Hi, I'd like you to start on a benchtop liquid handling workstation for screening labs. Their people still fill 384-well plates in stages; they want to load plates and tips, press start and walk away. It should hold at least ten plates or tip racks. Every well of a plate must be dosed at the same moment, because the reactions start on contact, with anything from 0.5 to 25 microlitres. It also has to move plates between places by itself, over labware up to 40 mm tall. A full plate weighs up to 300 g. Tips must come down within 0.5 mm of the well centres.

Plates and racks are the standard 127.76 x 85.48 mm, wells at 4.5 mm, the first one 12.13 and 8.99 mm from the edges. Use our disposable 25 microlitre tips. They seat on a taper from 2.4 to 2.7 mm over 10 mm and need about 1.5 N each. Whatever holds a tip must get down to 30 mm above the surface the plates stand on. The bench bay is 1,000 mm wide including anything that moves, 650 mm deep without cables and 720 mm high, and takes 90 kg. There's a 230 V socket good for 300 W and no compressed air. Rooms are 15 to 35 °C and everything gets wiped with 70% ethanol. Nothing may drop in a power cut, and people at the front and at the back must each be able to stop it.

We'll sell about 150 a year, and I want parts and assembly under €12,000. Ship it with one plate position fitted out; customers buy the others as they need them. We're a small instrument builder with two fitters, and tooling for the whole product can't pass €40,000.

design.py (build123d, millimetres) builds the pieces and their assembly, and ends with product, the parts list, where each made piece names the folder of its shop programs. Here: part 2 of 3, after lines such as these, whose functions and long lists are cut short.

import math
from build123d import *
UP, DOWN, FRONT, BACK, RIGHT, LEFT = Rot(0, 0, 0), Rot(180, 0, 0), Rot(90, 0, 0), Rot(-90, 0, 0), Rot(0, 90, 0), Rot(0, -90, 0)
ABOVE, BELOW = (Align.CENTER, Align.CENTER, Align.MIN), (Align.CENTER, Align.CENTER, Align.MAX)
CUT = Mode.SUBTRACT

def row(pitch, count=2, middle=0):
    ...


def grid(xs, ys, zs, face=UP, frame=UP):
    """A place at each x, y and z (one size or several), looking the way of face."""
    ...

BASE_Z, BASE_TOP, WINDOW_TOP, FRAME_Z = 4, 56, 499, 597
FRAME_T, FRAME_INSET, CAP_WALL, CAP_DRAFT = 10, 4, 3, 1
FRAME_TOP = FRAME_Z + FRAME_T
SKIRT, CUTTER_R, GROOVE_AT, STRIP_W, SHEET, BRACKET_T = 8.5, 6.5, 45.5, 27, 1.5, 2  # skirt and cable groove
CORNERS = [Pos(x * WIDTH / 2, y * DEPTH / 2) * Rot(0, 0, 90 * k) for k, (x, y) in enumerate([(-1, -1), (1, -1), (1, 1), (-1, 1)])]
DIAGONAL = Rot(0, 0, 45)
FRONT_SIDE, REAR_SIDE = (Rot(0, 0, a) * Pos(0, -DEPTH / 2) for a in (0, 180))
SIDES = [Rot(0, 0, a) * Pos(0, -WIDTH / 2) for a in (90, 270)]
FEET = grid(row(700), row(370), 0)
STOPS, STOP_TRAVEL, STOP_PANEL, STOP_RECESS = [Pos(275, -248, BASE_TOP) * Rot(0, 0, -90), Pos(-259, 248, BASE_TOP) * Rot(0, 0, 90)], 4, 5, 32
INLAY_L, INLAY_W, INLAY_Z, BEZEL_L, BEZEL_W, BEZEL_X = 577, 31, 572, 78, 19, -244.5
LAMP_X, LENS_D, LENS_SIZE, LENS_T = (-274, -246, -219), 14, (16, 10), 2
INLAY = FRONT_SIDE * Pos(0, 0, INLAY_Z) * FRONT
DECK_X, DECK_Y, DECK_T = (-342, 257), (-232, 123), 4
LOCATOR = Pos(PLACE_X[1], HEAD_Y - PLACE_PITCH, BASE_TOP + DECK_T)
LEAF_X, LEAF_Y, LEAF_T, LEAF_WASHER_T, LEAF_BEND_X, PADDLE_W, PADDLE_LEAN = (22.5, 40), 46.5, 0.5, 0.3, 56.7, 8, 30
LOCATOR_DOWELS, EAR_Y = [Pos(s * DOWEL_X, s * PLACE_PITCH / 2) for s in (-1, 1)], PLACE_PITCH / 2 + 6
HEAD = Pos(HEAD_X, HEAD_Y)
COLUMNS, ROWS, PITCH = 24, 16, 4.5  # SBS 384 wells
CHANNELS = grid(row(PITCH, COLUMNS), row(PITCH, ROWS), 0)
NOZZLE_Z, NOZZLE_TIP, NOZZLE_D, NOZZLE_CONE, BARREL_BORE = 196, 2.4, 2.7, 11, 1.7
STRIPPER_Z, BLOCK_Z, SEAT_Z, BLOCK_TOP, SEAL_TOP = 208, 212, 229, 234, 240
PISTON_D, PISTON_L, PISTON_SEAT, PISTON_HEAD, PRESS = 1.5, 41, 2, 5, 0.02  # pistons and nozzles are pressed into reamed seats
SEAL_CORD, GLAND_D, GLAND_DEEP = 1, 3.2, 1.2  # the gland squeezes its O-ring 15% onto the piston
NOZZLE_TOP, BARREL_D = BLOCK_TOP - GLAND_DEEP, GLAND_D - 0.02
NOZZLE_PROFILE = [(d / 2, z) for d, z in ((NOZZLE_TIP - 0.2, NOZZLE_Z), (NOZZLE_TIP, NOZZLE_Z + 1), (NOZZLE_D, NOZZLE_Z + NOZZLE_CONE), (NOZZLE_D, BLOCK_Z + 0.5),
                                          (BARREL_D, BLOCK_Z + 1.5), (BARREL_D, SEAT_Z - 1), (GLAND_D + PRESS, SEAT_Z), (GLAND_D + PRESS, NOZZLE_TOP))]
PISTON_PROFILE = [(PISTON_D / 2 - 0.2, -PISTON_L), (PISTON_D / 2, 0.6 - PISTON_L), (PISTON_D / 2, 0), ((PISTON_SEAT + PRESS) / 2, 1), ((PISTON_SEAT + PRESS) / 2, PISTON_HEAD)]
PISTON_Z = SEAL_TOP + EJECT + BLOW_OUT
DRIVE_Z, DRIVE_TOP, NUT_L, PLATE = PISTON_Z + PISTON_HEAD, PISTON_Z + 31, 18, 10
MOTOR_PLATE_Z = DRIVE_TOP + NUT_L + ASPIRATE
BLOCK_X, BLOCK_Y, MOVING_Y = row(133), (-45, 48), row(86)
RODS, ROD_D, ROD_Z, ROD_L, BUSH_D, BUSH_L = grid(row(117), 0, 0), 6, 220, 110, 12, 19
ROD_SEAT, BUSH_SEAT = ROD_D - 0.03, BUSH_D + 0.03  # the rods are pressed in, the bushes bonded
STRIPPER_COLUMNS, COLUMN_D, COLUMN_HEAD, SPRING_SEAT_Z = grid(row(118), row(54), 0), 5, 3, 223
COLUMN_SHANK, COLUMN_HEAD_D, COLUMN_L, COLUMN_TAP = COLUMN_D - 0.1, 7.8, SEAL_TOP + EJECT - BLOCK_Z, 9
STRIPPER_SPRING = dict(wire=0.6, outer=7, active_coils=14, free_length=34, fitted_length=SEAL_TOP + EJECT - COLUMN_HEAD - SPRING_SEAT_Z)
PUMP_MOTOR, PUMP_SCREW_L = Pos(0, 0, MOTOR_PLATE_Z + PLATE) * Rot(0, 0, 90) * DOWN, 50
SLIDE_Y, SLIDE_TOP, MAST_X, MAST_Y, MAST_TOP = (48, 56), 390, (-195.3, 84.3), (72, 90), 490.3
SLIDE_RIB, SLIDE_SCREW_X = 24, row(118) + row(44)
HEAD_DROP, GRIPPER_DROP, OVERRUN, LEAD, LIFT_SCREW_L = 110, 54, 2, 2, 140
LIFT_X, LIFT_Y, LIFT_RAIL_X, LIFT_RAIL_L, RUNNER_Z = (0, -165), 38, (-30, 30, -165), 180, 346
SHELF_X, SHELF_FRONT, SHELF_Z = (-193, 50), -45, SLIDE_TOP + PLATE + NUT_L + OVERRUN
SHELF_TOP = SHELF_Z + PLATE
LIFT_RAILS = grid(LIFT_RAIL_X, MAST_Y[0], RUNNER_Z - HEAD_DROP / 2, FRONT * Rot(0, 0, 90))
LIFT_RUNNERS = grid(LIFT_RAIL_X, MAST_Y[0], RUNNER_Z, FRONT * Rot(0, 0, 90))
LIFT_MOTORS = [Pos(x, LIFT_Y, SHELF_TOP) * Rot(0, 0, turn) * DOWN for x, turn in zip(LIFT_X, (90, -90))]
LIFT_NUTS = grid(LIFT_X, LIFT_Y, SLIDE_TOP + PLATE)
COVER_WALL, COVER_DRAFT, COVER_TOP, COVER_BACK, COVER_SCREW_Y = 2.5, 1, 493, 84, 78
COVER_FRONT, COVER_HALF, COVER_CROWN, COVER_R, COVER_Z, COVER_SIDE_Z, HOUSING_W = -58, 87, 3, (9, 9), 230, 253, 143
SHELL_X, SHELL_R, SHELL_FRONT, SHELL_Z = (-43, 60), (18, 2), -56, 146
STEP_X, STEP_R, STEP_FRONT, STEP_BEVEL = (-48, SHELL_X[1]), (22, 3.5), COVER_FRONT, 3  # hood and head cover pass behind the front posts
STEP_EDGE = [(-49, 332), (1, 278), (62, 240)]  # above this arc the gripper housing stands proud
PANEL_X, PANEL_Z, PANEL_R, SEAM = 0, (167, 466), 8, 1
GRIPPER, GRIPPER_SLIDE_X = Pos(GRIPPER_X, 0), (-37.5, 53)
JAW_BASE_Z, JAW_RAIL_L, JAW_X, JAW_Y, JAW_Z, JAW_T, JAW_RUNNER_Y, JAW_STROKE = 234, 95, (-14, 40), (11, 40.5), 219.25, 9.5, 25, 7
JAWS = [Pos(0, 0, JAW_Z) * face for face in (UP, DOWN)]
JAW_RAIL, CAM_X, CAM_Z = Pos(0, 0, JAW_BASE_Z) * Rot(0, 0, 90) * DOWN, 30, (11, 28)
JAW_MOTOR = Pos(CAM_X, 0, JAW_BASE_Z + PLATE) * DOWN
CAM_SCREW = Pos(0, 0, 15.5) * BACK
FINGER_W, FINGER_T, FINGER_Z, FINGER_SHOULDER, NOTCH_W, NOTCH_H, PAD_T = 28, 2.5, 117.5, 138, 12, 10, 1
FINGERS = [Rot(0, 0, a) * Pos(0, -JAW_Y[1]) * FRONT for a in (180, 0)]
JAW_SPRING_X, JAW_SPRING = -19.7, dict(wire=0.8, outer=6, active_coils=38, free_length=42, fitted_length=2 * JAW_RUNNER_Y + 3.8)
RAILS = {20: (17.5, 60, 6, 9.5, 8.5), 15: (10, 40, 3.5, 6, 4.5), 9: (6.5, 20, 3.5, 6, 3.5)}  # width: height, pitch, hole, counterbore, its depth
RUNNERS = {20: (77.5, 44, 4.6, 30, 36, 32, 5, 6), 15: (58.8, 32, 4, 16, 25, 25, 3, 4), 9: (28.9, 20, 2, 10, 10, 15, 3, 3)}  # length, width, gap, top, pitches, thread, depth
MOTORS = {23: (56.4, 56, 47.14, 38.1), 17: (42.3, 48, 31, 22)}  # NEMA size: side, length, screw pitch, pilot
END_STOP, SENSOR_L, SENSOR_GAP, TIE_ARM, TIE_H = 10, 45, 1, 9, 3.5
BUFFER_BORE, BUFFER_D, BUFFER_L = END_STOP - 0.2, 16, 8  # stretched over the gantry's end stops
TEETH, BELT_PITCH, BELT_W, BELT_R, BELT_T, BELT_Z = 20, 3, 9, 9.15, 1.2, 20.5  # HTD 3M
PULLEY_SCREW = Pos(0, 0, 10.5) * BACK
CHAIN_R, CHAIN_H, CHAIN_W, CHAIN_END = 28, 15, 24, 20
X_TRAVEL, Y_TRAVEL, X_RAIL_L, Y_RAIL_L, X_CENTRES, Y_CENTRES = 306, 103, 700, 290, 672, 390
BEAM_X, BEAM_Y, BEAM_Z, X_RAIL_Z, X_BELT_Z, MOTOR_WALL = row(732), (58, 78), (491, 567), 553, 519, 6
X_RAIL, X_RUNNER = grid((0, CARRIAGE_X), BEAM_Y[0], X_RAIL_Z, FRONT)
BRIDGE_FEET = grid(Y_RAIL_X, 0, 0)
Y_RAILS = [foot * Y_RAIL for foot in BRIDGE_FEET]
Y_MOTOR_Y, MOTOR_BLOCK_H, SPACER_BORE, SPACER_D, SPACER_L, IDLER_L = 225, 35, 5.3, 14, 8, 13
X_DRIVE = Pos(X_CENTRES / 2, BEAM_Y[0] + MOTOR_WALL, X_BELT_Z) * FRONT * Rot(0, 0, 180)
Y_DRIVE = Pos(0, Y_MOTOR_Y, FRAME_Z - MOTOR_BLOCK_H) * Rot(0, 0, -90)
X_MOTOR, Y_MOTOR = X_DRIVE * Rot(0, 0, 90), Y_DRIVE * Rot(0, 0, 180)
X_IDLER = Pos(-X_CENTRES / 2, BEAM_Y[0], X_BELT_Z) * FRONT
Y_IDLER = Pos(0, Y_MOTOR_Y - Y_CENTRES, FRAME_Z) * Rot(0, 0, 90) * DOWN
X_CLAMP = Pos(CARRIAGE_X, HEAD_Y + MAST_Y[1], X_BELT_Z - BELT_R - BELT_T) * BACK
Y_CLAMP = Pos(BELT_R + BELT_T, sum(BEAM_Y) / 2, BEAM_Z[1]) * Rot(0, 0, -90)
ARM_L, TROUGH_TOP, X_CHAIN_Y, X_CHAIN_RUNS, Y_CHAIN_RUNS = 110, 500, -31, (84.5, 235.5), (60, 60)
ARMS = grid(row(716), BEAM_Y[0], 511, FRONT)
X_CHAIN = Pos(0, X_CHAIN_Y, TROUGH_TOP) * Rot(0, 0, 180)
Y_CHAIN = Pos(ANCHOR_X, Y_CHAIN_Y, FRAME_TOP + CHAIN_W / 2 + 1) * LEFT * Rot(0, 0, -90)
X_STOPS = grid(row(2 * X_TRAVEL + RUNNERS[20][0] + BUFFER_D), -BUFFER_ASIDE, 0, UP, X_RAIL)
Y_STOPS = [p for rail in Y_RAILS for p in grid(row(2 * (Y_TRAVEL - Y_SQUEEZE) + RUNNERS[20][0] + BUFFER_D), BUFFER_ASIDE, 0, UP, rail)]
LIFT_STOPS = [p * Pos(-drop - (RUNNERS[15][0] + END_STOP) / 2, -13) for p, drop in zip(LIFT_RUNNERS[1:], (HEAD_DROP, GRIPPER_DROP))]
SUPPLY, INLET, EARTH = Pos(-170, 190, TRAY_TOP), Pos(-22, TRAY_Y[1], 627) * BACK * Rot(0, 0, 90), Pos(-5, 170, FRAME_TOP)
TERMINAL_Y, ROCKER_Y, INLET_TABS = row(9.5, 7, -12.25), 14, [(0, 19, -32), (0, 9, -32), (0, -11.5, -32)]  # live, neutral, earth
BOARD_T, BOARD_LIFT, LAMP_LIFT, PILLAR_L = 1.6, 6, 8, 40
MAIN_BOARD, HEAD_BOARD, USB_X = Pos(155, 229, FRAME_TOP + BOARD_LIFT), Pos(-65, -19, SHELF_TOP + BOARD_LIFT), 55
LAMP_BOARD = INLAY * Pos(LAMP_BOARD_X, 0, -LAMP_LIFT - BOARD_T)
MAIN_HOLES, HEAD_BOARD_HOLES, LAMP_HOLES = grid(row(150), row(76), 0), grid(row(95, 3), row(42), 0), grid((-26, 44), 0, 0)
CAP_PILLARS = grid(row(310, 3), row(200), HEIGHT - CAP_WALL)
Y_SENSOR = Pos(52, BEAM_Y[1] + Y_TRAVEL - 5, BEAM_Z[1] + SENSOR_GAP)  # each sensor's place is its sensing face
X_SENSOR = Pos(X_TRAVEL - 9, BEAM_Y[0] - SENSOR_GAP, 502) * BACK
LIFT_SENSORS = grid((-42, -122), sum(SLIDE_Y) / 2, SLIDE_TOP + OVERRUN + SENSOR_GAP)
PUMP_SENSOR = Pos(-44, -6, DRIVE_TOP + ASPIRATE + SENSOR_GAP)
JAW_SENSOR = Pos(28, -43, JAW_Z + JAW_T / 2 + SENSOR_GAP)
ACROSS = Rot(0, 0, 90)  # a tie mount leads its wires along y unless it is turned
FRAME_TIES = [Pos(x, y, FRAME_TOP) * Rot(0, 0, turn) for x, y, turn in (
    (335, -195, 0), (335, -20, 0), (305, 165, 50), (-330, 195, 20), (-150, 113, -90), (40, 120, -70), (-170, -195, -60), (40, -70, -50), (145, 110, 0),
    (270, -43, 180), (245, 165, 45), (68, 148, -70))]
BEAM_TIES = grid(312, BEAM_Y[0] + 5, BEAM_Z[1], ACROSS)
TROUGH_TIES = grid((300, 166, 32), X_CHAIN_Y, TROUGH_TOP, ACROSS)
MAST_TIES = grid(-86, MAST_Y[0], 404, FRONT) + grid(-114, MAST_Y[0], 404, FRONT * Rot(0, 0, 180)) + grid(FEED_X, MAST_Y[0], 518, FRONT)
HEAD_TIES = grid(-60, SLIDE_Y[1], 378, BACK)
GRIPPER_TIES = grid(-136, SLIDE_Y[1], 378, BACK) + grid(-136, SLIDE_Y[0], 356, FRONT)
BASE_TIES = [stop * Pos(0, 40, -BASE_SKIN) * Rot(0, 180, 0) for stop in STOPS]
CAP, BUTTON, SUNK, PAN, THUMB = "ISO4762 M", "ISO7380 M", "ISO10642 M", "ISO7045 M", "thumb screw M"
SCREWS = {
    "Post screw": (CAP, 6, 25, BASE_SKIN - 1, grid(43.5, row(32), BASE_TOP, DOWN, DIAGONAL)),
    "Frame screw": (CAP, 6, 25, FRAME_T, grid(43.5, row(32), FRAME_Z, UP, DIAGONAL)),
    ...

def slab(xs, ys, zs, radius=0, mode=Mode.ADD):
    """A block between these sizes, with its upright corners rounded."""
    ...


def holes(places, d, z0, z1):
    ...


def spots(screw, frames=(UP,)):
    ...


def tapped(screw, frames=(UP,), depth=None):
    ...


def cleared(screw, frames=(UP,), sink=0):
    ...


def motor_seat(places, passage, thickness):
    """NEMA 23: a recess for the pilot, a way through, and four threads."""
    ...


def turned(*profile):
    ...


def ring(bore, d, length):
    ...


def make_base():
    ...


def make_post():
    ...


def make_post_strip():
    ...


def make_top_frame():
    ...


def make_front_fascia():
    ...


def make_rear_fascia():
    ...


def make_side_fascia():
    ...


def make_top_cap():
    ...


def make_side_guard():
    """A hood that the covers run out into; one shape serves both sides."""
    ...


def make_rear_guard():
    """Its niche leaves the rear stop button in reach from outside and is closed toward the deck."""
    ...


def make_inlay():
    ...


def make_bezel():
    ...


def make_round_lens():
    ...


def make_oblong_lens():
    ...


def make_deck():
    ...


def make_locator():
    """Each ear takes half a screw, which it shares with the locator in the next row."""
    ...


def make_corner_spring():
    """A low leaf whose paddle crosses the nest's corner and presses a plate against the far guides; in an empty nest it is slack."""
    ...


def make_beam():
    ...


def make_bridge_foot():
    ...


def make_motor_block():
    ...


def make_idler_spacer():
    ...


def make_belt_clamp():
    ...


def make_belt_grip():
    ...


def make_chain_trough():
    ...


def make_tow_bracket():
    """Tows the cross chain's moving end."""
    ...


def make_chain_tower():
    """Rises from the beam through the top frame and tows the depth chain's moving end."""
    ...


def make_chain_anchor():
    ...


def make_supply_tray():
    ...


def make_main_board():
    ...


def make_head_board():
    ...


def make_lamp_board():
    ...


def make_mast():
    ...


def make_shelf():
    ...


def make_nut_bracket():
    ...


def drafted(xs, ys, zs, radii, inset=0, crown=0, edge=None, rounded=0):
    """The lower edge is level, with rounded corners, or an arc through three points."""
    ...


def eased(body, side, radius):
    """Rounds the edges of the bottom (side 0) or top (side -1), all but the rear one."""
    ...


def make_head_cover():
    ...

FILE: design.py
def gripper_shell():
    """The stepped skin that housing and side panel share."""
    def foot(inset):
        return eased(drafted(SHELL_X, (SHELL_FRONT, COVER_BACK), (SHELL_Z + inset, SLIDE_TOP), SHELL_R, inset), 0, COVER_WALL / 2)

    def hood(inset):
        arc = [(x, z + 2.4 * inset) for x, z in STEP_EDGE]
        return eased(drafted(STEP_X, (STEP_FRONT, COVER_BACK), (1, COVER_TOP - inset), STEP_R, inset, edge=arc), -1, COVER_WALL / 2)

    with BuildPart() as shell:
        add(hood(0))
        chamfer(shell.faces().sort_by(Axis.Z)[0].edges().sort_by(Axis.Y)[:-1], STEP_BEVEL)
        add(foot(0))
        add([hood(COVER_WALL), foot(COVER_WALL)], mode=CUT)
    return shell.part


def panel_field(margin):
    with BuildPart() as field:
        with BuildSketch(Plane.XZ), Locations((PANEL_X - 50, sum(PANEL_Z) / 2)):
            RectangleRounded(100 + 2 * margin, PANEL_Z[1] - PANEL_Z[0] + 2 * margin, PANEL_R + margin)
        extrude(amount=100, both=True)
    return field.part


def tongue(front, x, z, wide, turn):
    """Rises from the inside of a front wall and reaches behind the next one, across the seam at x, z."""
    gap, high = COVER_WALL + 0.2, 2 * COVER_WALL
    with BuildPart() as lip:
        with BuildSketch(Pos(x, front, z) * Rot(0, turn, 0)):
            Polygon((-4, 1), (-1, 1), (-1, gap), (5, gap), (5, high), (-4, high), align=None)
        extrude(amount=wide / 2, both=True)
    return lip.part


def make_gripper_housing():
    """Fast to the mast; the fingers run out through the slot in its floor."""
    wall, gap = (SHELL_X[1] - 7, SHELL_X[1] + 1), SHELF_FRONT - 1.5
    with BuildPart() as housing:
        add(gripper_shell())
        add(panel_field(SEAM / 2), mode=CUT)
        slab(row(FINGER_W + 10), (COVER_FRONT, COVER_BACK), (SHELL_Z, SHELL_Z + 6.5), mode=CUT)
        with BuildSketch(Plane.YZ.offset(wall[0])):  # the right wall is open to the shelf and the mast
            Polygon((MAST_Y[0] - 0.5, 185), (COVER_BACK, 185), (COVER_BACK, MAST_TOP + 0.3), (gap, MAST_TOP - 2), (gap, SHELF_Z - 2), (MAST_Y[0] - 0.5, SHELF_Z - 4), align=None)
        extrude(amount=wall[1] - wall[0], mode=CUT)
        slab((SHELL_X[1] - 3, SHELL_X[1] + 5), (gap - COVER_WALL, gap), (COVER_SIDE_Z + 3, MAST_TOP - 2))  # a lip closes the joint to the head cover
        add(tongue(SHELL_FRONT, PANEL_X - 15, PANEL_Z[0], 12, -90))
        add(tongue(STEP_FRONT, PANEL_X - 15, PANEL_Z[1], 12, 90))
        cleared("Shell screw")
    return housing.part


def make_side_panel():
    with BuildPart() as panel:
        add(gripper_shell())
        add(panel_field(-SEAM / 2), mode=Mode.INTERSECT)
        add(tongue(SHELL_FRONT, PANEL_X, 225, 98, 0))
        add(tongue(STEP_FRONT, PANEL_X, 375, 164, 0))
        cleared("Panel screw")
    return panel.part


def make_head_housing():
    xs, ys = row(HOUSING_W), (BLOCK_Y[0] - COVER_WALL, SLIDE_Y[1])
    with BuildPart() as housing:
        add(drafted(xs, ys, (STRIPPER_Z - 2, SLIDE_TOP), (3, 3), rounded=4))
        add(drafted(xs, ys, (1, FRAME_Z), (3, 3), COVER_WALL), mode=CUT)
        cleared("Housing screw")
        cleared("Thumb screw")
    return housing.part


# Pipetting head. It is bolted to its runners instead of latching on by hand
def make_head_slide():
    with BuildPart() as slide:
        slab(BLOCK_X, SLIDE_Y, (BLOCK_Z, SLIDE_TOP))
        slab(row(SLIDE_RIB), (SLIDE_Y[1], MAST_Y[0] - 1), (BLOCK_Z, SLIDE_TOP))  # keeps the nozzles level while tips are pressed on
        cleared("Lift runner screw", LIFT_RUNNERS[:2], sink=4)
        cleared("Block screw", sink=5)
        cleared("Motor plate screw", sink=5)
        tapped("Nut bracket screw", LIFT_NUTS[:1])
        tapped("Mount screw", HEAD_TIES, PLATE)
    return slide.part


def make_pump_block():
    with BuildPart() as block:
        slab(BLOCK_X, BLOCK_Y, (BLOCK_Z, BLOCK_TOP), 3)
        holes(RODS, ROD_SEAT, ROD_Z - 1, BLOCK_TOP)
        holes(STRIPPER_COLUMNS, COLUMN_D, BLOCK_Z, BLOCK_TOP)
        holes(STRIPPER_COLUMNS, 8.5, SPRING_SEAT_Z, BLOCK_TOP)
        for screw in ("Block screw", "Seal plate screw", "Thumb screw"):
            tapped(screw)
        holes(CHANNELS, GLAND_D, BLOCK_Z, BLOCK_TOP)
    return block.part


def make_nozzle():
    """Tip cone and piston barrel in one tube; its top is the floor of the seal's gland."""
    return turned((BARREL_BORE / 2, NOZZLE_Z), *NOZZLE_PROFILE, (BARREL_BORE / 2, NOZZLE_TOP))


def make_piston():
    return turned((0, -PISTON_L), *PISTON_PROFILE, (0, PISTON_HEAD))


def make_seal_plate():
    with BuildPart() as plate:
        slab(BLOCK_X, row(89), (BLOCK_TOP, SEAL_TOP), 3)
        holes(RODS, ROD_D + 0.1, BLOCK_TOP, SEAL_TOP)
        holes(STRIPPER_COLUMNS, 8.5, BLOCK_TOP, SEAL_TOP)
        cleared("Seal plate screw", sink=4)
        holes(CHANNELS, BARREL_BORE, BLOCK_TOP, SEAL_TOP)
    return plate.part


def make_piston_plate():
    with BuildPart() as plate:
        slab(row(132), MOVING_Y, (PISTON_Z, DRIVE_Z), 3)
        holes(RODS, ROD_D + 1, PISTON_Z, DRIVE_Z)
        tapped("Piston plate screw")
        holes(CHANNELS, PISTON_SEAT, PISTON_Z, DRIVE_Z)
    return plate.part


def make_drive_plate():
    with BuildPart() as plate:
        slab(row(132), MOVING_Y, (DRIVE_Z, DRIVE_Z + 7.5), 3)
        slab(row(132), row(30), (DRIVE_Z, DRIVE_TOP))
        holes(RODS, ROD_D + 1, DRIVE_Z, DRIVE_TOP)
        holes(RODS, BUSH_SEAT, DRIVE_TOP - BUSH_L - 1, DRIVE_TOP)
        holes([UP], 11, DRIVE_Z + 3, DRIVE_TOP)
        tapped("Nut screw", [Pos(0, 0, DRIVE_TOP)])
        cleared("Piston plate screw")
    return plate.part


def make_motor_plate():
    with BuildPart() as plate:
        slab(BLOCK_X, BLOCK_Y, (MOTOR_PLATE_Z, MOTOR_PLATE_Z + PLATE), 3)
        motor_seat([PUMP_MOTOR], 11, PLATE)
        holes(RODS, ROD_D, MOTOR_PLATE_Z, MOTOR_PLATE_Z + PLATE)
        holes(grid(0, LIFT_Y, MOTOR_PLATE_Z), 13, 0, PLATE)
        holes([PUMP_SENSOR], 8, 0, SENSOR_L)
        tapped("Motor plate screw")
        tapped("Housing screw")
    return plate.part


def make_stripper():
    with BuildPart() as plate:
        slab(row(131), MOVING_Y, (STRIPPER_Z, BLOCK_Z), 3)
        for columns, step in ((16, 0.5), (8, 1)):  # steps shed eight columns of tips at a time, the outer ones first
            slab(row(columns * PITCH), MOVING_Y, (STRIPPER_Z, STRIPPER_Z + step), mode=CUT)
        cleared("Stripper screw")
        holes(CHANNELS, NOZZLE_D + 0.3, STRIPPER_Z, BLOCK_Z)
    return plate.part


def make_stripper_column():
    r, head, neck = COLUMN_SHANK / 2, COLUMN_HEAD_D / 2, COLUMN_L - COLUMN_HEAD
    with BuildPart() as column:
        add(turned((0, 0), (r, 0), (r, neck), (head, neck), (head, COLUMN_L), (0, COLUMN_L)))
        holes([UP], 3, 0, COLUMN_TAP)
    return column.part


def make_spring(wire, outer, fitted_length, **_):
    return ring(outer - 2 * wire, outer, fitted_length)


# Gripper
def make_gripper_slide():
    own = GRIPPER.inverse()
    with BuildPart() as slide:
        slab(GRIPPER_SLIDE_X, SLIDE_Y, (JAW_BASE_Z - 4, SLIDE_TOP))
        cleared("Lift runner screw", [own * LIFT_RUNNERS[2]], sink=4)
        cleared("Jaw base screw")
        tapped("Nut bracket screw", [own * LIFT_NUTS[1]])
        tapped("Mount screw", [own * p for p in GRIPPER_TIES], PLATE)
    return slide.part


def make_jaw_base():
    with BuildPart() as base:
        slab((-34, 53), (-50, SLIDE_Y[0]), (JAW_BASE_Z, JAW_BASE_Z + PLATE))
        fillet(base.edges().filter_by(Axis.Z).group_by(Axis.Y)[0], 12)
        holes([JAW_MOTOR], MOTORS[17][3] + 0.1, 0, PLATE)
        cleared("Jaw motor screw", [JAW_MOTOR], sink=4)
        tapped("Jaw rail screw", [JAW_RAIL], PLATE)
        tapped("Jaw base screw")
        holes([JAW_SENSOR], 8, 0, SENSOR_L)
    return base.part


def make_jaw():
    own = JAWS[0].inverse()
    with BuildPart() as jaw:
        slab(JAW_X, JAW_Y, row(JAW_T), 1)
        cleared("Jaw runner screw", [own * JAW_RAIL * Pos(JAW_RUNNER_Y, 0)])
        tapped("Finger screw", [own * FINGERS[0]])
        tapped("Spring screw")
    return jaw.part


def make_jaw_spring():
    wire, outer, length = (JAW_SPRING[size] for size in ("wire", "outer", "fitted_length"))
    with BuildPart() as spring:
        add(make_spring(**JAW_SPRING))
        holes(grid(0, 0, row(length - outer + wire, 2, length / 2), FRONT), outer - 2 * wire, -outer, outer)  # the hooks' eyes
    return spring.part


def make_cam():
    """A quarter turn of the greased cam spreads the jaws; their spring grips, so a plate stays held without power."""
    with BuildPart() as cam:
        with BuildSketch(Plane.XY.offset(CAM_Z[0])):
            SlotOverall(2 * (JAW_Y[0] + JAW_STROKE), 2 * JAW_Y[0])
            Circle(2.5, mode=CUT)
        extrude(amount=CAM_Z[1] - CAM_Z[0])
        holes([CAM_SCREW], 3, 0, JAW_Y[0])
    return cam.part


def notched(outline, thickness):
    with BuildPart() as part:
        with BuildSketch():
            Polygon(*outline, *[(-x, z) for x, z in outline[::-1]], align=None)
            with Locations((0, FINGER_Z)):
                RectangleRounded(NOTCH_W, 2 * NOTCH_H, 4, mode=CUT)  # clears the locator's screw
        extrude(amount=thickness)
    return part.part


def make_finger():
    half = FINGER_W / 2
    with BuildPart() as finger:
        add(notched([(half, FINGER_Z), (half, FINGER_SHOULDER - 2), (half - 2.5, FINGER_SHOULDER + 1), (half - 2.5, JAW_Z + JAW_T / 2)], FINGER_T))
        cleared("Finger screw")
    return finger.part


def make_finger_pad():
    return notched([(FINGER_W / 2, FINGER_Z), (FINGER_W / 2, FINGER_Z + 15)], -PAD_T)


# Bought parts
def make_screw(standard, d, length):
    head, high = {CAP: (1.5 * d + 1, d), BUTTON: (1.9 * d, 0.55 * d), SUNK: (2.24 * d, 0), PAN: (2 * d, 0.8 * d), THUMB: (13, 4)}[standard]
    dome = [(d / 2, 0), (head / 2, 0), (head / 2, 0.2 * high), (0.4 * head, 0.7 * high), (0.22 * head, high)]
    crown = {BUTTON: dome, PAN: dome, SUNK: [(d / 2, (d - head) / 2), (head / 2, 0)]}
    with BuildPart() as screw:
        add(turned((0, -length), (d / 2, -length), *crown.get(standard, [(d / 2, 0), (head / 2, 0), (head / 2, high)]), (0, high)))
        if standard != THUMB:
            with BuildSketch(Plane.XY.offset(high)):
                RegularPolygon(0.37 * d, 6)
            extrude(amount=-0.4 * d, mode=CUT)
    return screw.part


def make_hexagon(flats, bore, length, stud=0):
    """A nut, or with a stud below it a pillar."""
    with BuildPart() as part:
        with BuildSketch():
            RegularPolygon(flats / 2, 6, major_radius=False)
        extrude(amount=length)
        holes([UP], bore, max(length - 2 * bore, 0.8) if stud else 0, length)
        if stud:
            Cylinder(bore / 2, stud, align=BELOW)
    return part.part


def rail_bar(size, length, play=0):
    half, high = size / 2 + play, RAILS[size][0]
    side = [(half, 0), (half, 0.45 * high), (half - 0.1 * size, 0.6 * high), (half, 0.8 * high), (half, high + play)]
    with BuildPart() as bar:
        with BuildSketch(Plane.YZ):
            Polygon(*side, *[(-y, z) for y, z in side[::-1]], align=None)
        extrude(amount=length / 2, both=True)
    return bar.part


def make_rail(size, length, screw):
    high, _, hole, counterbore, deep = RAILS[size]
    with BuildPart() as rail:
        add(rail_bar(size, length))
        holes(spots(screw), hole, 0, high)
        holes(spots(screw), counterbore, high - deep, high)
    return rail.part


def make_runner(size):
    length, wide, gap, top, along, across, thread, deep = RUNNERS[size]
    with BuildPart() as runner:
        slab(row(length), row(wide), (gap, top))
        add(rail_bar(size, length, 0.03), mode=CUT)
        holes(grid(row(along), row(across), top), thread, -deep, 0)
    return runner.part


def make_motor(size, shaft):
    side, length, pitch, pilot = MOTORS[size]
    fixings = grid(row(pitch), row(pitch), 0)
    with BuildPart() as motor:
        slab(row(side), row(side), (-length, 0), 4)
        Cylinder(pilot / 2, 1.6, align=ABOVE)
        holes([UP], shaft + 0.1, -7, 2)
        if size == 23:
            holes(fixings, 5.1, -5, 0)
            with Locations(grid(row(side), row(side), -5)):
                Box(19, 19, length, align=BELOW, mode=CUT)
        else:
            holes(fixings, 3, -4.5, 0)
        with Locations((0, -side / 2, 6 - length)):
            Box(12, 10, 5, mode=CUT)  # JST PH socket
    return motor.part


def make_shaft(d, length, flat=0):
    with BuildPart() as shaft:
        add(turned((0, -6.9), (d / 2, -6.9), (d / 2, length), (0, length)))
        if flat:
            slab(row(d), (d / 2 - 0.5, d), (length - flat, length), mode=CUT)
    return shaft.part


def make_lead_nut():
    with BuildPart() as nut:
        add(turned((5, 0), (13, 0), (13, 4), (7, 4), (7, NUT_L), (5, NUT_L)))
        cleared("Nut screw")
    return nut.part


def make_wheel(bore):
    """A flanged toothed wheel, about the middle of its belt."""
    with BuildPart() as wheel:
        add(turned((bore / 2, -6.2), (11.5, -6.2), (11.5, -5.2), (BELT_R, -5.2), (BELT_R, 5.2), (11.5, 5.2), (11.5, 6.2), (bore / 2, 6.2)))
        with PolarLocations(BELT_R - 0.3, TEETH):
            Cylinder(0.95, 10.4, mode=CUT)
    return wheel.part


def make_pulley():
    with BuildPart() as pulley:
        with Locations((0, 0, BELT_Z)):
            add(make_wheel(6.35))
        with Locations((0, 0, MOTOR_WALL + 1)):
            add(ring(6.35, 14, 8))
        holes([PULLEY_SCREW], 3, 0, 7)
    return pulley.part


def make_belt(centres):
    with BuildPart() as belt:
        with BuildSketch(Pos(centres / 2, 0, BELT_Z)):
            SlotCenterToCenter(centres, 2 * (BELT_R + BELT_T))
            SlotCenterToCenter(centres, 2 * BELT_R, mode=CUT)
        extrude(amount=BELT_W / 2, both=True)
    return belt.part


def make_chain(lower, upper):
    """A cable chain with these straight runs; the fixed end lies at the origin."""
    top = 2 * CHAIN_R + CHAIN_H
    with BuildPart() as chain:
        with BuildLine(Plane.XZ) as path:
            run = Line((0, CHAIN_H / 2), (lower, CHAIN_H / 2))
            bend = JernArc(run @ 1, run % 1, CHAIN_R, 180)
            Line((lower, top - CHAIN_H / 2), (lower - upper, top - CHAIN_H / 2))
        with BuildSketch(Plane.YZ), Locations((0, CHAIN_H / 2)):
            Rectangle(CHAIN_W, CHAIN_H)
            Rectangle(15, 10, mode=CUT)
        sweep(path=path.wire())
        for length, z in ((lower, CHAIN_H / 2), (upper, top - CHAIN_H / 2)):
            with Locations(grid([lower - x for x in range(10, int(length) - 8, 20)], 0, z)):
                Box(11, 15, CHAIN_H, mode=CUT)
        slab((-CHAIN_END, 0), row(CHAIN_W), (0, 2.5))
        slab((lower - upper - CHAIN_END, lower - upper), row(CHAIN_W), (top - 2.5, top))
        cleared("Chain screw", [UP, Pos(lower - upper, 0, top) * DOWN])
    return chain.part


def make_tie_mount():
    with BuildPart() as mount:
        slab((-4, TIE_ARM + 4), row(8), (0, 2), 2)
        slab(row(8), row(8), (0, TIE_H), 2)
        slab(row(10), row(3.5), (1, 2.4), mode=CUT)
        cleared("Mount screw")
    return mount.part


def make_stop_switch():
    with BuildPart() as switch:
        add(turned((0, -22), (11, -22), (11, 11), (12, 11), (12, 22), (0, 22)))
        with Locations(grid(row(8), 0, -22)):
            Box(0.5, 2.8, 6, align=BELOW)
    return switch.part


def make_stop_button():
    with BuildPart() as button:
        add(turned((12.1, 15.5), (14.5, 15.5), (14, 37), (0, 37), (0, 22 + STOP_TRAVEL), (12.1, 22 + STOP_TRAVEL)))
        fillet(button.edges().filter_by(GeomType.CIRCLE).sort_by(Axis.Z)[-1], 3)
        with Locations((0, 0, 19)), PolarLocations(15, 18):
            Cylinder(1.2, 18, align=ABOVE, mode=CUT)
    return button.part


def make_supply():
    with BuildPart() as supply:
        slab((-79.5, 62.5), row(97), (0, 30))
        slab(row(159), row(97), (0, 1.5))
        slab((62.5, 77.5), (TERMINAL_Y[0] - 5.5, TERMINAL_Y[-1] + 5.5), (0, 20))
        holes(grid(77.5, TERMINAL_Y, 14, RIGHT), 4, -8, 0)
        tapped("Supply screw", depth=3)
    return supply.part


def make_inlet():
    with BuildPart() as inlet:
        slab(row(31), row(51.5), (0, 3), 2)
        slab(row(27.1), row(47.1), (-24, 0), 2.3)
        slab(row(28.5), row(8), (-BRACKET_T - 2, -BRACKET_T - 0.1))  # snap barbs
        slab(row(24.6), row(16.6, 2, -13.5), (-13.5, 3), 3, CUT)
        slab(row(19.2), row(13, 2, ROCKER_Y), (-6, 3), mode=CUT)
        slab(row(24), row(7), (2.4, 3), mode=CUT)  # fuse drawer
        with Locations(grid(row(14), -15.5, -13.5), (0, -11.5, -13.5)):
            Box(2, 4, 15, align=ABOVE)
        with Locations(*INLET_TABS):
            Box(0.8, 4.8, 8, align=ABOVE)
    return inlet.part


def make_rocker():
    with BuildPart() as rocker:
        with BuildSketch(Plane.XZ):
            Polygon((-8.2, -3), (8.2, -3), (8.8, 3.2), (0, 1.8), (-8.8, 3.2), align=None)
        extrude(amount=6.3, both=True)
    return rocker.part


# The assembly. Each copy is noted with the body that it moves with.
COPIES = {}


def lay(name, body, shape, places=(UP,), frame=UP, lift=0):
    COPIES.setdefault(name, []).extend([body] * len(places))
    return [frame * p * Pos(0, 0, lift) * shape for p in places]


def screws(name, body, frames=(UP,), frame=UP):
    standard, d, length, grip, _ = SCREWS[name]
    return lay(name, body, make_screw(standard, d, length), spots(name, frames), frame, grip)


def every(name, body=None):
    return [f"{name}-{k + 1}" for k, on in enumerate(COPIES[name]) if body in (None, on)] if name in COPIES else [name]


if __name__ == "__main__":
    GRIP = HEAD * GRIPPER
    end_stop, buffer, spring_nut = ring(5.3, END_STOP, END_STOP), ring(BUFFER_BORE, BUFFER_D, BUFFER_L), make_hexagon(5.5, 3, 2.4)
    foot = turned((0, 0), (15, 0), (15, BASE_Z), (5, BASE_Z), (5, 29), (0, 29))
    plug = turned((4.5, -8), (5.8, -8), (6.2, -6), (6.2, 0), (8, 0), (7.5, 1.5), (0, 1.5), (0, 0), (4.5, 0))
    collar = turned((11.1, 0), (23, 0), (23, 1), (13.5, 1), (13, 11), (11.1, 11))
    sensor, sensor_nut, mount, board_pillar = ring(0, 8, SENSOR_L), make_hexagon(13, 8, 4), make_tie_mount(), make_hexagon(5.5, 3, BOARD_LIFT, 6)
    belt_motor, belt_shaft, pulley, set_screw = make_motor(23, 6.35), make_shaft(6.35, 21, 15), make_pulley(), turned((0, -4), (1.5, -4), (1.5, 0), (0, 0))
    idler, hub, spacer, washer, lock_nut = make_wheel(9.1), ring(5, 9, IDLER_L), make_idler_spacer(), ring(5.3, 10, 1), make_hexagon(8, 5, 6.2)
    clamp, belt_grip, big_runner, lift_runner, jaw_runner = make_belt_clamp(), make_belt_grip(), make_runner(20), make_runner(15), make_runner(9)
    lead_nut, nut_bracket, lift_screw = make_lead_nut(), make_nut_bracket(), make_shaft(10, LIFT_SCREW_L)
    jaw, finger, pad, lens = make_jaw(), make_finger(), make_finger_pad(), make_oblong_lens()
    jaw_runners = grid((JAW_RUNNER_Y, -JAW_RUNNER_Y), 0, 0, UP, JAW_RAIL)
    assembly = Compound(children=[
        *lay("Base", "frame", make_base()),  # Base
        *lay("Foot", "frame", foot, FEET),  # Foot
        *lay("Plug", "frame", plug, FEET, lift=BASE_TOP),  # Plug
        *lay("Stop collar", "frame", collar, STOPS),  # Stop collar
        *lay("Stop switch", "frame", make_stop_switch(), STOPS),  # Stop switch
        *lay("Stop nut", "frame", ring(22, 29, 6), STOPS, lift=-STOP_PANEL - 6),  # Stop nut
        *lay("Stop button", "front button", make_stop_button(), STOPS[:1]),  # Stop button
        *lay("Stop button", "rear button", make_stop_button(), STOPS[1:]),  # Stop button
        *lay("Post", "frame", make_post(), CORNERS),  # Post
        *screws("Post screw", "frame", CORNERS),  # Post screw
        *lay("Post strip", "frame", make_post_strip(), [c * DIAGONAL for c in CORNERS]),  # Post strip
        *screws("Strip screw", "frame", CORNERS),  # Strip screw
        *lay("Top frame", "frame", make_top_frame()),  # Top frame
        *screws("Frame screw", "frame", CORNERS),  # Frame screw
        *lay("Front fascia", "frame", make_front_fascia(), [FRONT_SIDE]),  # Front fascia
        *lay("Rear fascia", "frame", make_rear_fascia(), [REAR_SIDE]),  # Rear fascia
        *lay("Side fascia", "frame", make_side_fascia(), SIDES),  # Side fascia
        *screws("Fascia screw", "frame", [FRONT_SIDE, REAR_SIDE, *SIDES]),  # Fascia screw
        *lay("Side guard", "frame", make_side_guard(), SIDES),  # Side guard
        *screws("Side guard screw", "frame", SIDES),  # Side guard screw
        *lay("Rear guard", "frame", make_rear_guard(), [REAR_SIDE]),  # Rear guard
        *screws("Rear guard screw", "frame", [REAR_SIDE]),  # Rear guard screw
        *lay("Inlay", "frame", make_inlay(), [INLAY]),  # Inlay
        *lay("Bezel", "frame", make_bezel(), grid(BEZEL_X, 0, 0), INLAY),  # Bezel
        *lay("Power lens", "frame", make_round_lens(), grid(LAMP_X[0], 0, 0), INLAY),  # Power lens
        *lay("Ready lens", "frame", lens, grid(LAMP_X[1], 0, 0), INLAY),  # Ready lens
        *lay("Fault lens", "frame", lens, grid(LAMP_X[2], 0, 0), INLAY),  # Fault lens
        *lay("Lamp standoff", "frame", ring(3, 4.2, LAMP_LIFT), [p * DOWN for p in LAMP_HOLES], LAMP_BOARD, -LAMP_LIFT - BOARD_T),  # Lamp standoff
        *lay("Lamp board", "frame", make_lamp_board(), [LAMP_BOARD]),  # Lamp board
        *screws("Board screw", "frame", [p * Pos(0, 0, BOARD_T) * DOWN for p in LAMP_HOLES], LAMP_BOARD),  # Board screw
        *lay("Top cap", "frame", make_top_cap()),  # Top cap
        *lay("Cap pillar", "frame", make_hexagon(5.5, 3, PILLAR_L, 6), CAP_PILLARS, lift=-PILLAR_L),  # Cap pillar
        *screws("Cap screw", "frame"),  # Cap screw
        *lay("Deck", "frame", make_deck()),  # Deck
        *screws("Deck screw", "frame"),  # Deck screw
        *lay("Dowel", "frame", ring(0, 3, 6), LOCATOR_DOWELS, LOCATOR, -DECK_T),  # Dowel
        *lay("Locator", "frame", make_locator(), [LOCATOR]),  # Locator
        *lay("Corner spring", "frame", make_corner_spring(), [LOCATOR]),  # Corner spring
        *lay("Leaf washer", "frame", ring(2.2, 5, LEAF_WASHER_T), spots("Leaf screw"), LOCATOR, LEAF_T),  # Leaf washer
        *screws("Leaf screw", "frame", [LOCATOR]),  # Leaf screw
        *screws("Locator screw", "frame", [LOCATOR]),  # Locator screw
        *lay("Supply tray", "frame", make_supply_tray()),  # Supply tray
        *screws("Tray screw", "frame"),  # Tray screw
        *lay("Power supply", "frame", make_supply(), [SUPPLY]),  # Power supply
        *screws("Supply screw", "frame", [SUPPLY]),  # Supply screw
        *lay("Inlet", "frame", make_inlet(), [INLET]),  # Inlet
        *lay("Rocker", "rocker", make_rocker(), [Pos(0, ROCKER_Y, 2) * Rot(0, -9, 0)], INLET),  # Rocker
        *lay("Earth stud", "frame", ring(0, 4, 12), [EARTH]),  # Earth stud
        *lay("Earth nut", "frame", make_hexagon(7, 4, 5), [EARTH], lift=BRACKET_T + 1),  # Earth nut
        *lay("Main board", "frame", make_main_board(), [MAIN_BOARD]),  # Main board
        *lay("Board pillar", "frame", board_pillar, MAIN_HOLES, MAIN_BOARD, -BOARD_LIFT),  # Board pillar
        *screws("Board screw", "frame", MAIN_HOLES, MAIN_BOARD),  # Board screw
        *lay("Y rail", "frame", make_rail(20, Y_RAIL_L, "Y rail screw"), Y_RAILS),  # Y rail
        *screws("Y rail screw", "frame", Y_RAILS),  # Y rail screw
        *lay("End stop", "frame", end_stop, Y_STOPS),  # End stop
        *lay("Buffer", "frame", buffer, Y_STOPS, lift=END_STOP - BUFFER_L),  # Buffer
        *lay("End stop washer", "frame", washer, Y_STOPS, UP, END_STOP),  # End stop washer
        *screws("End stop screw", "frame", Y_STOPS),  # End stop screw
        *lay("Motor block", "frame", make_motor_block(), [Y_DRIVE]),  # Motor block
        *screws("Motor block screw", "frame", [Y_DRIVE]),  # Motor block screw
        *lay("Belt motor", "frame", belt_motor, [Y_MOTOR]),  # Belt motor
        *screws("Motor screw", "frame", [Y_DRIVE]),  # Motor screw
        *lay("Belt motor shaft", "y motor", belt_shaft, [Y_DRIVE]),  # Belt motor shaft
        *lay("Pulley", "y motor", pulley, [Y_DRIVE]),  # Pulley
        *lay("Pulley screw", "y motor", set_screw, [PULLEY_SCREW], Y_DRIVE, 6.35 / 2 + 3.5),  # Pulley screw
        *lay("Y belt", "frame", make_belt(Y_CENTRES), [Y_DRIVE]),  # Y belt
        *lay("Idler spacer", "frame", spacer, [Y_IDLER]),  # Idler spacer
        *lay("Idler hub", "frame", hub, [Y_IDLER], lift=SPACER_L),  # Idler hub
        *lay("Idler", "y idler", idler, [Y_IDLER], lift=SPACER_L + IDLER_L / 2),  # Idler
        *screws("Y idler screw", "frame"),  # Y idler screw
        *lay("Idler washer", "frame", washer, [DOWN], Y_IDLER, FRAME_T),  # Idler washer
        *lay("Idler nut", "frame", lock_nut, [DOWN], Y_IDLER, FRAME_T + 1),  # Idler nut
        *lay("Sensor", "frame", sensor, [Y_SENSOR]),  # Sensor
        *lay("Sensor nut", "frame", sensor_nut, [Y_SENSOR], lift=FRAME_TOP - Y_SENSOR.position.Z),  # Sensor nut
        *lay("Chain anchor", "frame", make_chain_anchor()),  # Chain anchor
        *screws("Anchor screw", "frame"),  # Anchor screw
        *lay("Y drag chain", "frame", make_chain(*Y_CHAIN_RUNS), [Y_CHAIN]),  # Y drag chain
        *screws("Chain screw", "frame", [Y_CHAIN]),  # Chain screw
        *lay("Tie mount", "frame", mount, FRAME_TIES),  # Tie mount
        *screws("Mount screw", "frame", FRAME_TIES),  # Mount screw
        *lay("Gantry runner", "bridge", big_runner, Y_RAILS),  # Gantry runner
        *lay("Bridge foot", "bridge", make_bridge_foot(), BRIDGE_FEET),  # Bridge foot
        *screws("Y runner screw", "bridge", Y_RAILS),  # Y runner screw
        *lay("Beam", "bridge", make_beam()),  # Beam
        *screws("Beam screw", "bridge", BRIDGE_FEET),  # Beam screw
        *lay("Belt clamp", "bridge", clamp, [Y_CLAMP]),  # Belt clamp
        *lay("Belt grip", "bridge", belt_grip, [Y_CLAMP]),  # Belt grip
        *screws("Clamp screw", "bridge", [Y_CLAMP]),  # Clamp screw
        *screws("Belt screw", "bridge", [Y_CLAMP]),  # Belt screw
        *lay("X rail", "bridge", make_rail(20, X_RAIL_L, "X rail screw"), [X_RAIL]),  # X rail
        *screws("X rail screw", "bridge", [X_RAIL]),  # X rail screw
        *lay("End stop", "bridge", end_stop, X_STOPS),  # End stop
        *lay("Buffer", "bridge", buffer, X_STOPS, lift=END_STOP - BUFFER_L),  # Buffer
        *lay("End stop washer", "bridge", washer, X_STOPS, UP, END_STOP),  # End stop washer
        *screws("End stop screw", "bridge", X_STOPS),  # End stop screw
        *lay("Belt motor", "bridge", belt_motor, [X_MOTOR]),  # Belt motor
        *screws("Motor screw", "bridge", [X_DRIVE]),  # Motor screw
        *lay("Belt motor shaft", "x motor", belt_shaft, [X_DRIVE]),  # Belt motor shaft
        *lay("Pulley", "x motor", pulley, [X_DRIVE]),  # Pulley
        *lay("Pulley screw", "x motor", set_screw, [PULLEY_SCREW], X_DRIVE, 6.35 / 2 + 3.5),  # Pulley screw
        *lay("X belt", "bridge", make_belt(X_CENTRES), [X_DRIVE]),  # X belt
        *lay("Idler spacer", "bridge", spacer, [X_IDLER]),  # Idler spacer
        *lay("Idler hub", "bridge", hub, [X_IDLER], lift=SPACER_L),  # Idler hub
        *lay("Idler", "x idler", idler, [X_IDLER], lift=SPACER_L + IDLER_L / 2),  # Idler
        *screws("X idler screw", "bridge"),  # X idler screw
        *lay("Idler washer", "bridge", washer, [DOWN], X_IDLER, BEAM_Y[1] - BEAM_Y[0]),  # Idler washer
        *lay("Idler nut", "bridge", lock_nut, [DOWN], X_IDLER, BEAM_Y[1] - BEAM_Y[0] + 1),  # Idler nut
        *lay("Sensor", "bridge", sensor, [X_SENSOR]),  # Sensor
        *lay("Sensor nut", "bridge", sensor_nut, [X_SENSOR], lift=BEAM_Y[1] - X_SENSOR.position.Y),  # Sensor nut
        *lay("Chain tower", "bridge", make_chain_tower()),  # Chain tower
        *screws("Tower screw", "bridge"),  # Tower screw
        *lay("Trough pillar", "bridge", make_hexagon(8, 5, ARM_L, MOTOR_WALL - 0.5), ARMS),  # Trough pillar
        *lay("Chain trough", "bridge", make_chain_trough()),  # Chain trough
        *screws("Trough screw", "bridge"),  # Trough screw
        *lay("X drag chain", "bridge", make_chain(*X_CHAIN_RUNS), [X_CHAIN]),  # X drag chain
        *screws("Chain screw", "bridge", [X_CHAIN]),  # Chain screw
        *lay("Tie mount", "bridge", mount, BEAM_TIES + TROUGH_TIES),  # Tie mount
        *screws("Mount screw", "bridge", BEAM_TIES + TROUGH_TIES),  # Mount screw
        *lay("Gantry runner", "mast", big_runner, [X_RUNNER]),  # Gantry runner
        *lay("Mast", "mast", make_mast(), [HEAD]),  # Mast
        *screws("X runner screw", "mast", [X_RUNNER]),  # X runner screw
        *lay("Belt clamp", "mast", clamp, [X_CLAMP]),  # Belt clamp
        *lay("Belt grip", "mast", belt_grip, [X_CLAMP]),  # Belt grip
        *screws("Clamp screw", "mast", [X_CLAMP]),  # Clamp screw
        *screws("Belt screw", "mast", [X_CLAMP]),  # Belt screw
        *lay("Tow bracket", "mast", make_tow_bracket(), [HEAD]),  # Tow bracket
        *screws("Tow bracket screw", "mast", [HEAD]),  # Tow bracket screw

        *lay("Lift rail", "mast", make_rail(15, LIFT_RAIL_L, "Lift rail screw"), LIFT_RAILS, HEAD),  # Lift rail
        *screws("Lift rail screw", "mast", LIFT_RAILS, HEAD),  # Lift rail screw
        *lay("End stop", "mast", end_stop, LIFT_STOPS, HEAD),  # End stop
        *lay("End stop washer", "mast", washer, LIFT_STOPS, HEAD, END_STOP),  # End stop washer
        *screws("End stop screw", "mast", LIFT_STOPS, HEAD),  # End stop screw
        *lay("Shelf", "mast", make_shelf(), [HEAD]),  # Shelf
        *screws("Shelf screw", "mast", [HEAD]),  # Shelf screw
        *lay("Lift motor", "mast", make_motor(23, 10), LIFT_MOTORS, HEAD),  # Lift motor
        *screws("Motor screw", "mast", LIFT_MOTORS, HEAD),  # Motor screw
        *lay("Lift lead screw", "head motor", lift_screw, LIFT_MOTORS[:1], HEAD),  # Lift lead screw
        *lay("Lift lead screw", "gripper motor", lift_screw, LIFT_MOTORS[1:], HEAD),  # Lift lead screw
        *lay("Sensor", "mast", sensor, LIFT_SENSORS, HEAD),  # Sensor
        *lay("Sensor nut", "mast", sensor_nut, LIFT_SENSORS, HEAD, SHELF_TOP - LIFT_SENSORS[0].position.Z),  # Sensor nut
        *lay("Head board", "mast", make_head_board(), [HEAD_BOARD], HEAD),  # Head board
        *lay("Board pillar", "mast", board_pillar, HEAD_BOARD_HOLES, HEAD * HEAD_BOARD, -BOARD_LIFT),  # Board pillar
        *screws("Board screw", "mast", HEAD_BOARD_HOLES, HEAD * HEAD_BOARD),  # Board screw
        *lay("Tie mount", "mast", mount, MAST_TIES, HEAD),  # Tie mount
        *screws("Mount screw", "mast", MAST_TIES, HEAD),  # Mount screw
        *lay("Head cover", "mast", make_head_cover(), [HEAD]),  # Head cover
        *screws("Cover screw", "mast", [HEAD]),  # Cover screw
        *lay("Lift runner", "head", lift_runner, LIFT_RUNNERS[:2], HEAD),  # Lift runner
        *lay("Head slide", "head", make_head_slide(), [HEAD]),  # Head slide
        *screws("Lift runner screw", "head", LIFT_RUNNERS[:2], HEAD),  # Lift runner screw
        *lay("Nut bracket", "head", nut_bracket, LIFT_NUTS[:1], HEAD),  # Nut bracket
        *screws("Nut bracket screw", "head", LIFT_NUTS[:1], HEAD),  # Nut bracket screw
        *lay("Lead nut", "head", lead_nut, LIFT_NUTS[:1], HEAD),  # Lead nut
        *screws("Nut screw", "head", LIFT_NUTS[:1], HEAD),  # Nut screw
        *lay("Pump block", "head", make_pump_block(), [HEAD]),  # Pump block
        *screws("Block screw", "head", [HEAD]),  # Block screw
        *lay("Nozzle", "head", make_nozzle(), CHANNELS, HEAD),  # Nozzle
        *lay("Piston seal", "head", Torus((PISTON_D + SEAL_CORD) / 2, SEAL_CORD / 2), CHANNELS, HEAD, BLOCK_TOP - GLAND_DEEP / 2),  # Piston seal
        *lay("Seal plate", "head", make_seal_plate(), [HEAD]),  # Seal plate
        *screws("Seal plate screw", "head", [HEAD]),  # Seal plate screw
        *lay("Guide rod", "head", ring(0, ROD_D, ROD_L), RODS, HEAD, ROD_Z),  # Guide rod
        *lay("Motor plate", "head", make_motor_plate(), [HEAD]),  # Motor plate
        *screws("Motor plate screw", "head", [HEAD]),  # Motor plate screw
        *lay("Pump motor", "head", make_motor(23, 10), [PUMP_MOTOR], HEAD),  # Pump motor
        *screws("Motor screw", "head", [PUMP_MOTOR], HEAD),  # Motor screw
        *lay("Pump lead screw", "pump motor", make_shaft(10, PUMP_SCREW_L), [PUMP_MOTOR], HEAD),  # Pump lead screw
        *lay("Sensor", "head", sensor, [PUMP_SENSOR], HEAD),  # Sensor
        *lay("Sensor nut", "head", sensor_nut, [PUMP_SENSOR], HEAD, MOTOR_PLATE_Z + PLATE - PUMP_SENSOR.position.Z),  # Sensor nut
        *lay("Tie mount", "head", mount, HEAD_TIES, HEAD),  # Tie mount
        *screws("Mount screw", "head", HEAD_TIES, HEAD),  # Mount screw
        *lay("Head housing", "head", make_head_housing(), [HEAD]),  # Head housing
        *screws("Housing screw", "head", [HEAD]),  # Housing screw
        *screws("Thumb screw", "head", [HEAD]),  # Thumb screw
        *lay("Piston plate", "pistons", make_piston_plate(), [HEAD]),  # Piston plate
        *lay("Piston", "pistons", make_piston(), CHANNELS, HEAD, PISTON_Z),  # Piston
        *lay("Drive plate", "pistons", make_drive_plate(), [HEAD]),  # Drive plate
        *screws("Piston plate screw", "pistons", [HEAD]),  # Piston plate screw
        *lay("Ball bush", "pistons", ring(ROD_D + 0.04, BUSH_D, BUSH_L), RODS, HEAD, DRIVE_TOP - BUSH_L),  # Ball bush
        *lay("Lead nut", "pistons", lead_nut, [HEAD], lift=DRIVE_TOP),  # Lead nut
        *screws("Nut screw", "pistons", [Pos(0, 0, DRIVE_TOP)], HEAD),  # Nut screw
        *lay("Stripper", "stripper", make_stripper(), [HEAD]),  # Stripper
        *lay("Stripper column", "stripper", make_stripper_column(), STRIPPER_COLUMNS, HEAD, BLOCK_Z),  # Stripper column
        *lay("Stripper spring", "stripper", make_spring(**STRIPPER_SPRING), STRIPPER_COLUMNS, HEAD, SPRING_SEAT_Z),  # Stripper spring
        *screws("Stripper screw", "stripper", [HEAD]),  # Stripper screw
        *lay("Lift runner", "gripper", lift_runner, LIFT_RUNNERS[2:], HEAD),  # Lift runner
        *lay("Gripper slide", "gripper", make_gripper_slide(), [GRIP]),  # Gripper slide
        *screws("Lift runner screw", "gripper", LIFT_RUNNERS[2:], HEAD),  # Lift runner screw
        *lay("Nut bracket", "gripper", nut_bracket, LIFT_NUTS[1:], HEAD),  # Nut bracket
        *screws("Nut bracket screw", "gripper", LIFT_NUTS[1:], HEAD),  # Nut bracket screw
        *lay("Lead nut", "gripper", lead_nut, LIFT_NUTS[1:], HEAD),  # Lead nut
        *screws("Nut screw", "gripper", LIFT_NUTS[1:], HEAD),  # Nut screw
        *lay("Tie mount", "gripper", mount, GRIPPER_TIES, HEAD),  # Tie mount
        *screws("Mount screw", "gripper", GRIPPER_TIES, HEAD),  # Mount screw
        *lay("Jaw base", "gripper", make_jaw_base(), [GRIP]),  # Jaw base
        *screws("Jaw base screw", "gripper", [GRIP]),  # Jaw base screw
        *lay("Jaw rail", "gripper", make_rail(9, JAW_RAIL_L, "Jaw rail screw"), [JAW_RAIL], GRIP),  # Jaw rail
        *screws("Jaw rail screw", "gripper", [JAW_RAIL], GRIP),  # Jaw rail screw
        *lay("Jaw motor", "gripper", make_motor(17, 5), [JAW_MOTOR], GRIP),  # Jaw motor
        *screws("Jaw motor screw", "gripper", [JAW_MOTOR], GRIP),  # Jaw motor screw
        *lay("Sensor", "gripper", sensor, [JAW_SENSOR], GRIP),  # Sensor
        *lay("Sensor nut", "gripper", sensor_nut, [JAW_SENSOR], GRIP, JAW_BASE_Z + PLATE - JAW_SENSOR.position.Z),  # Sensor nut
        *lay("Jaw motor shaft", "cam", make_shaft(5, 24, 15), [JAW_MOTOR], GRIP),  # Jaw motor shaft
        *lay("Cam", "cam", make_cam(), [JAW_MOTOR], GRIP),  # Cam
        *lay("Cam screw", "cam", turned((0, -8), (1.5, -8), (1.5, 0), (0, 0)), [JAW_MOTOR * CAM_SCREW], GRIP, 10),  # Cam screw
        *lay("Jaw runner", "rear jaw", jaw_runner, jaw_runners[:1], GRIP),  # Jaw runner
        *lay("Jaw runner", "front jaw", jaw_runner, jaw_runners[1:], GRIP),  # Jaw runner
        *lay("Jaw", "rear jaw", jaw, JAWS[:1], GRIP),  # Jaw
        *lay("Jaw", "front jaw", jaw, JAWS[1:], GRIP),  # Jaw
        *screws("Jaw runner screw", "rear jaw", jaw_runners[:1], GRIP),  # Jaw runner screw
        *screws("Jaw runner screw", "front jaw", jaw_runners[1:], GRIP),  # Jaw runner screw
        *lay("Finger", "rear jaw", finger, FINGERS[:1], GRIP),  # Finger
        *lay("Finger", "front jaw", finger, FINGERS[1:], GRIP),  # Finger
        *lay("Finger pad", "rear jaw", pad, FINGERS[:1], GRIP),  # Finger pad
        *lay("Finger pad", "front jaw", pad, FINGERS[1:], GRIP),  # Finger pad
        *screws("Finger screw", "rear jaw", FINGERS[:1], GRIP),  # Finger screw
        *screws("Finger screw", "front jaw", FINGERS[1:], GRIP),  # Finger screw
        *lay("Spring nut", "rear jaw", spring_nut, spots("Spring screw", JAWS[:1]), GRIP),  # Spring nut
        *lay("Spring nut", "front jaw", spring_nut, spots("Spring screw", JAWS[1:]), GRIP),  # Spring nut
        *screws("Spring screw", "rear jaw", JAWS[:1], GRIP),  # Spring screw
        *screws("Spring screw", "front jaw", JAWS[1:], GRIP),  # Spring screw
        *lay("Jaw spring", "rear jaw", make_jaw_spring(), grid(JAW_SPRING_X, JAW_SPRING["fitted_length"] / 2, JAW_Z, FRONT * ACROSS), GRIP),  # Jaw spring
        *lay("Tie mount", "frame", mount, BASE_TIES),  # Tie mount
        *screws("Short mount screw", "frame", BASE_TIES),  # Short mount screw
        *lay("Gripper housing", "mast", make_gripper_housing(), [GRIP]),  # Gripper housing
        *screws("Shell screw", "mast", [GRIP]),  # Shell screw
        *lay("Side panel", "mast", make_side_panel(), [GRIP]),  # Side panel
        *screws("Panel screw", "mast", [GRIP]),  # Panel screw
    ])

    X, Y, Z = Vector(1, 0, 0), Vector(0, 1, 0), Vector(0, 0, 1)

    def point(place, x=0, y=0, z=0):
        return [round(v, 3) for v in (place * Pos(x, y, z)).position]

    def way(place, x=0, y=0, z=1):
        return [round(v, 4) for v in (place * Pos(x, y, z)).position - place.position]

    def made(material, finish, *names):
        return {name: {"folder": name.lower().replace(" ", "_"), "material": material, "finish": finish} for name in names}

    def unit(name, material, finish, grams, threads=(), **more):
        return {"bought": name, "material": material, "finish": finish, "grams": grams, "threads": list(threads), **more}

    def thread(male, d, pitch, z0, z1, places=(UP,)):
        return [{"male": male, "d": d, "pitch": pitch, "from": point(p, z=z0), "to": point(p, z=z1)} for p in places]

    def runner(name, size, grams):
        *_, top, along, across, d, deep = RUNNERS[size]
        return unit(name, "bearing steel", "ground steel", grams, thread(False, d, {3: 0.5, 5: 0.8}[d], 0, -deep, grid(row(along), row(across), top)))

    def pillar(d, pitch, length, stud, grams):
        return unit(f"male-female hexagon standoff M{d} x {length}", "steel", "zinc steel", grams, thread(True, d, pitch, 0, -stud) + thread(False, d, pitch, length, max(length - 2 * d, 0.8)))

    def joint(name, kind, on, place, axis, span=None, **more):
        return {"name": name, "type": kind, "on": on, "moves": name, "at": point(place), "axis": axis, **({"range": span} if span else {}), **more}

    def put(side, travel, *names, on=None):
        """One step for each name in turn, all from the same side."""
        return [{"put": every(name, on), "from": side, "travel": travel} for name in names]

    def together(side, travel, *copies):
        return [{"put": list(copies), "from": side, "travel": travel}]

    def group(name, first, *steps):
        return [{"group": name, "steps": [{"put": [first]}, *sum(steps, [])]}]

    def mounts(body, places):
        return [step for p, *pair in zip(places, every("Tie mount", body), every("Mount screw", body)) for step in put(way(p), 30, *pair)]

    def belt_drive(k, axis, body, motor, idler_place):
        out, away = Vector(way(motor)), Vector(way(idler_place))
        return (together(-out, 30, f"Belt motor-{k}", f"Belt motor shaft-{k}") + put(-out, 60, "Motor screw", on=body) + put(out, 16, f"Pulley-{k}")
                + put(way(motor * PULLEY_SCREW), 6, f"Pulley screw-{k}")), (
                put(away, 10, f"Idler spacer-{k}") + together(away, 10, f"Idler hub-{k}", f"Idler-{k}") + put(away, 55, f"{axis} idler screw")
                + put(-away, 12, f"Idler washer-{k}", f"Idler nut-{k}") + [{"put": [f"{axis} belt-1"], "in_place": "wound"}])  # slipped over both wheels

    # Wiring
    TIES = FRAME_TIES + BEAM_TIES + TROUGH_TIES + [HEAD * p for p in MAST_TIES + HEAD_TIES + GRIPPER_TIES] + BASE_TIES
    holds = {f"t{k + 1}": {"tie": f"Tie mount-{k + 1}", "at": point(p, z=TIE_H + 2.6), "along": way(p, 0, 1, 0)} for k, p in enumerate(TIES)}
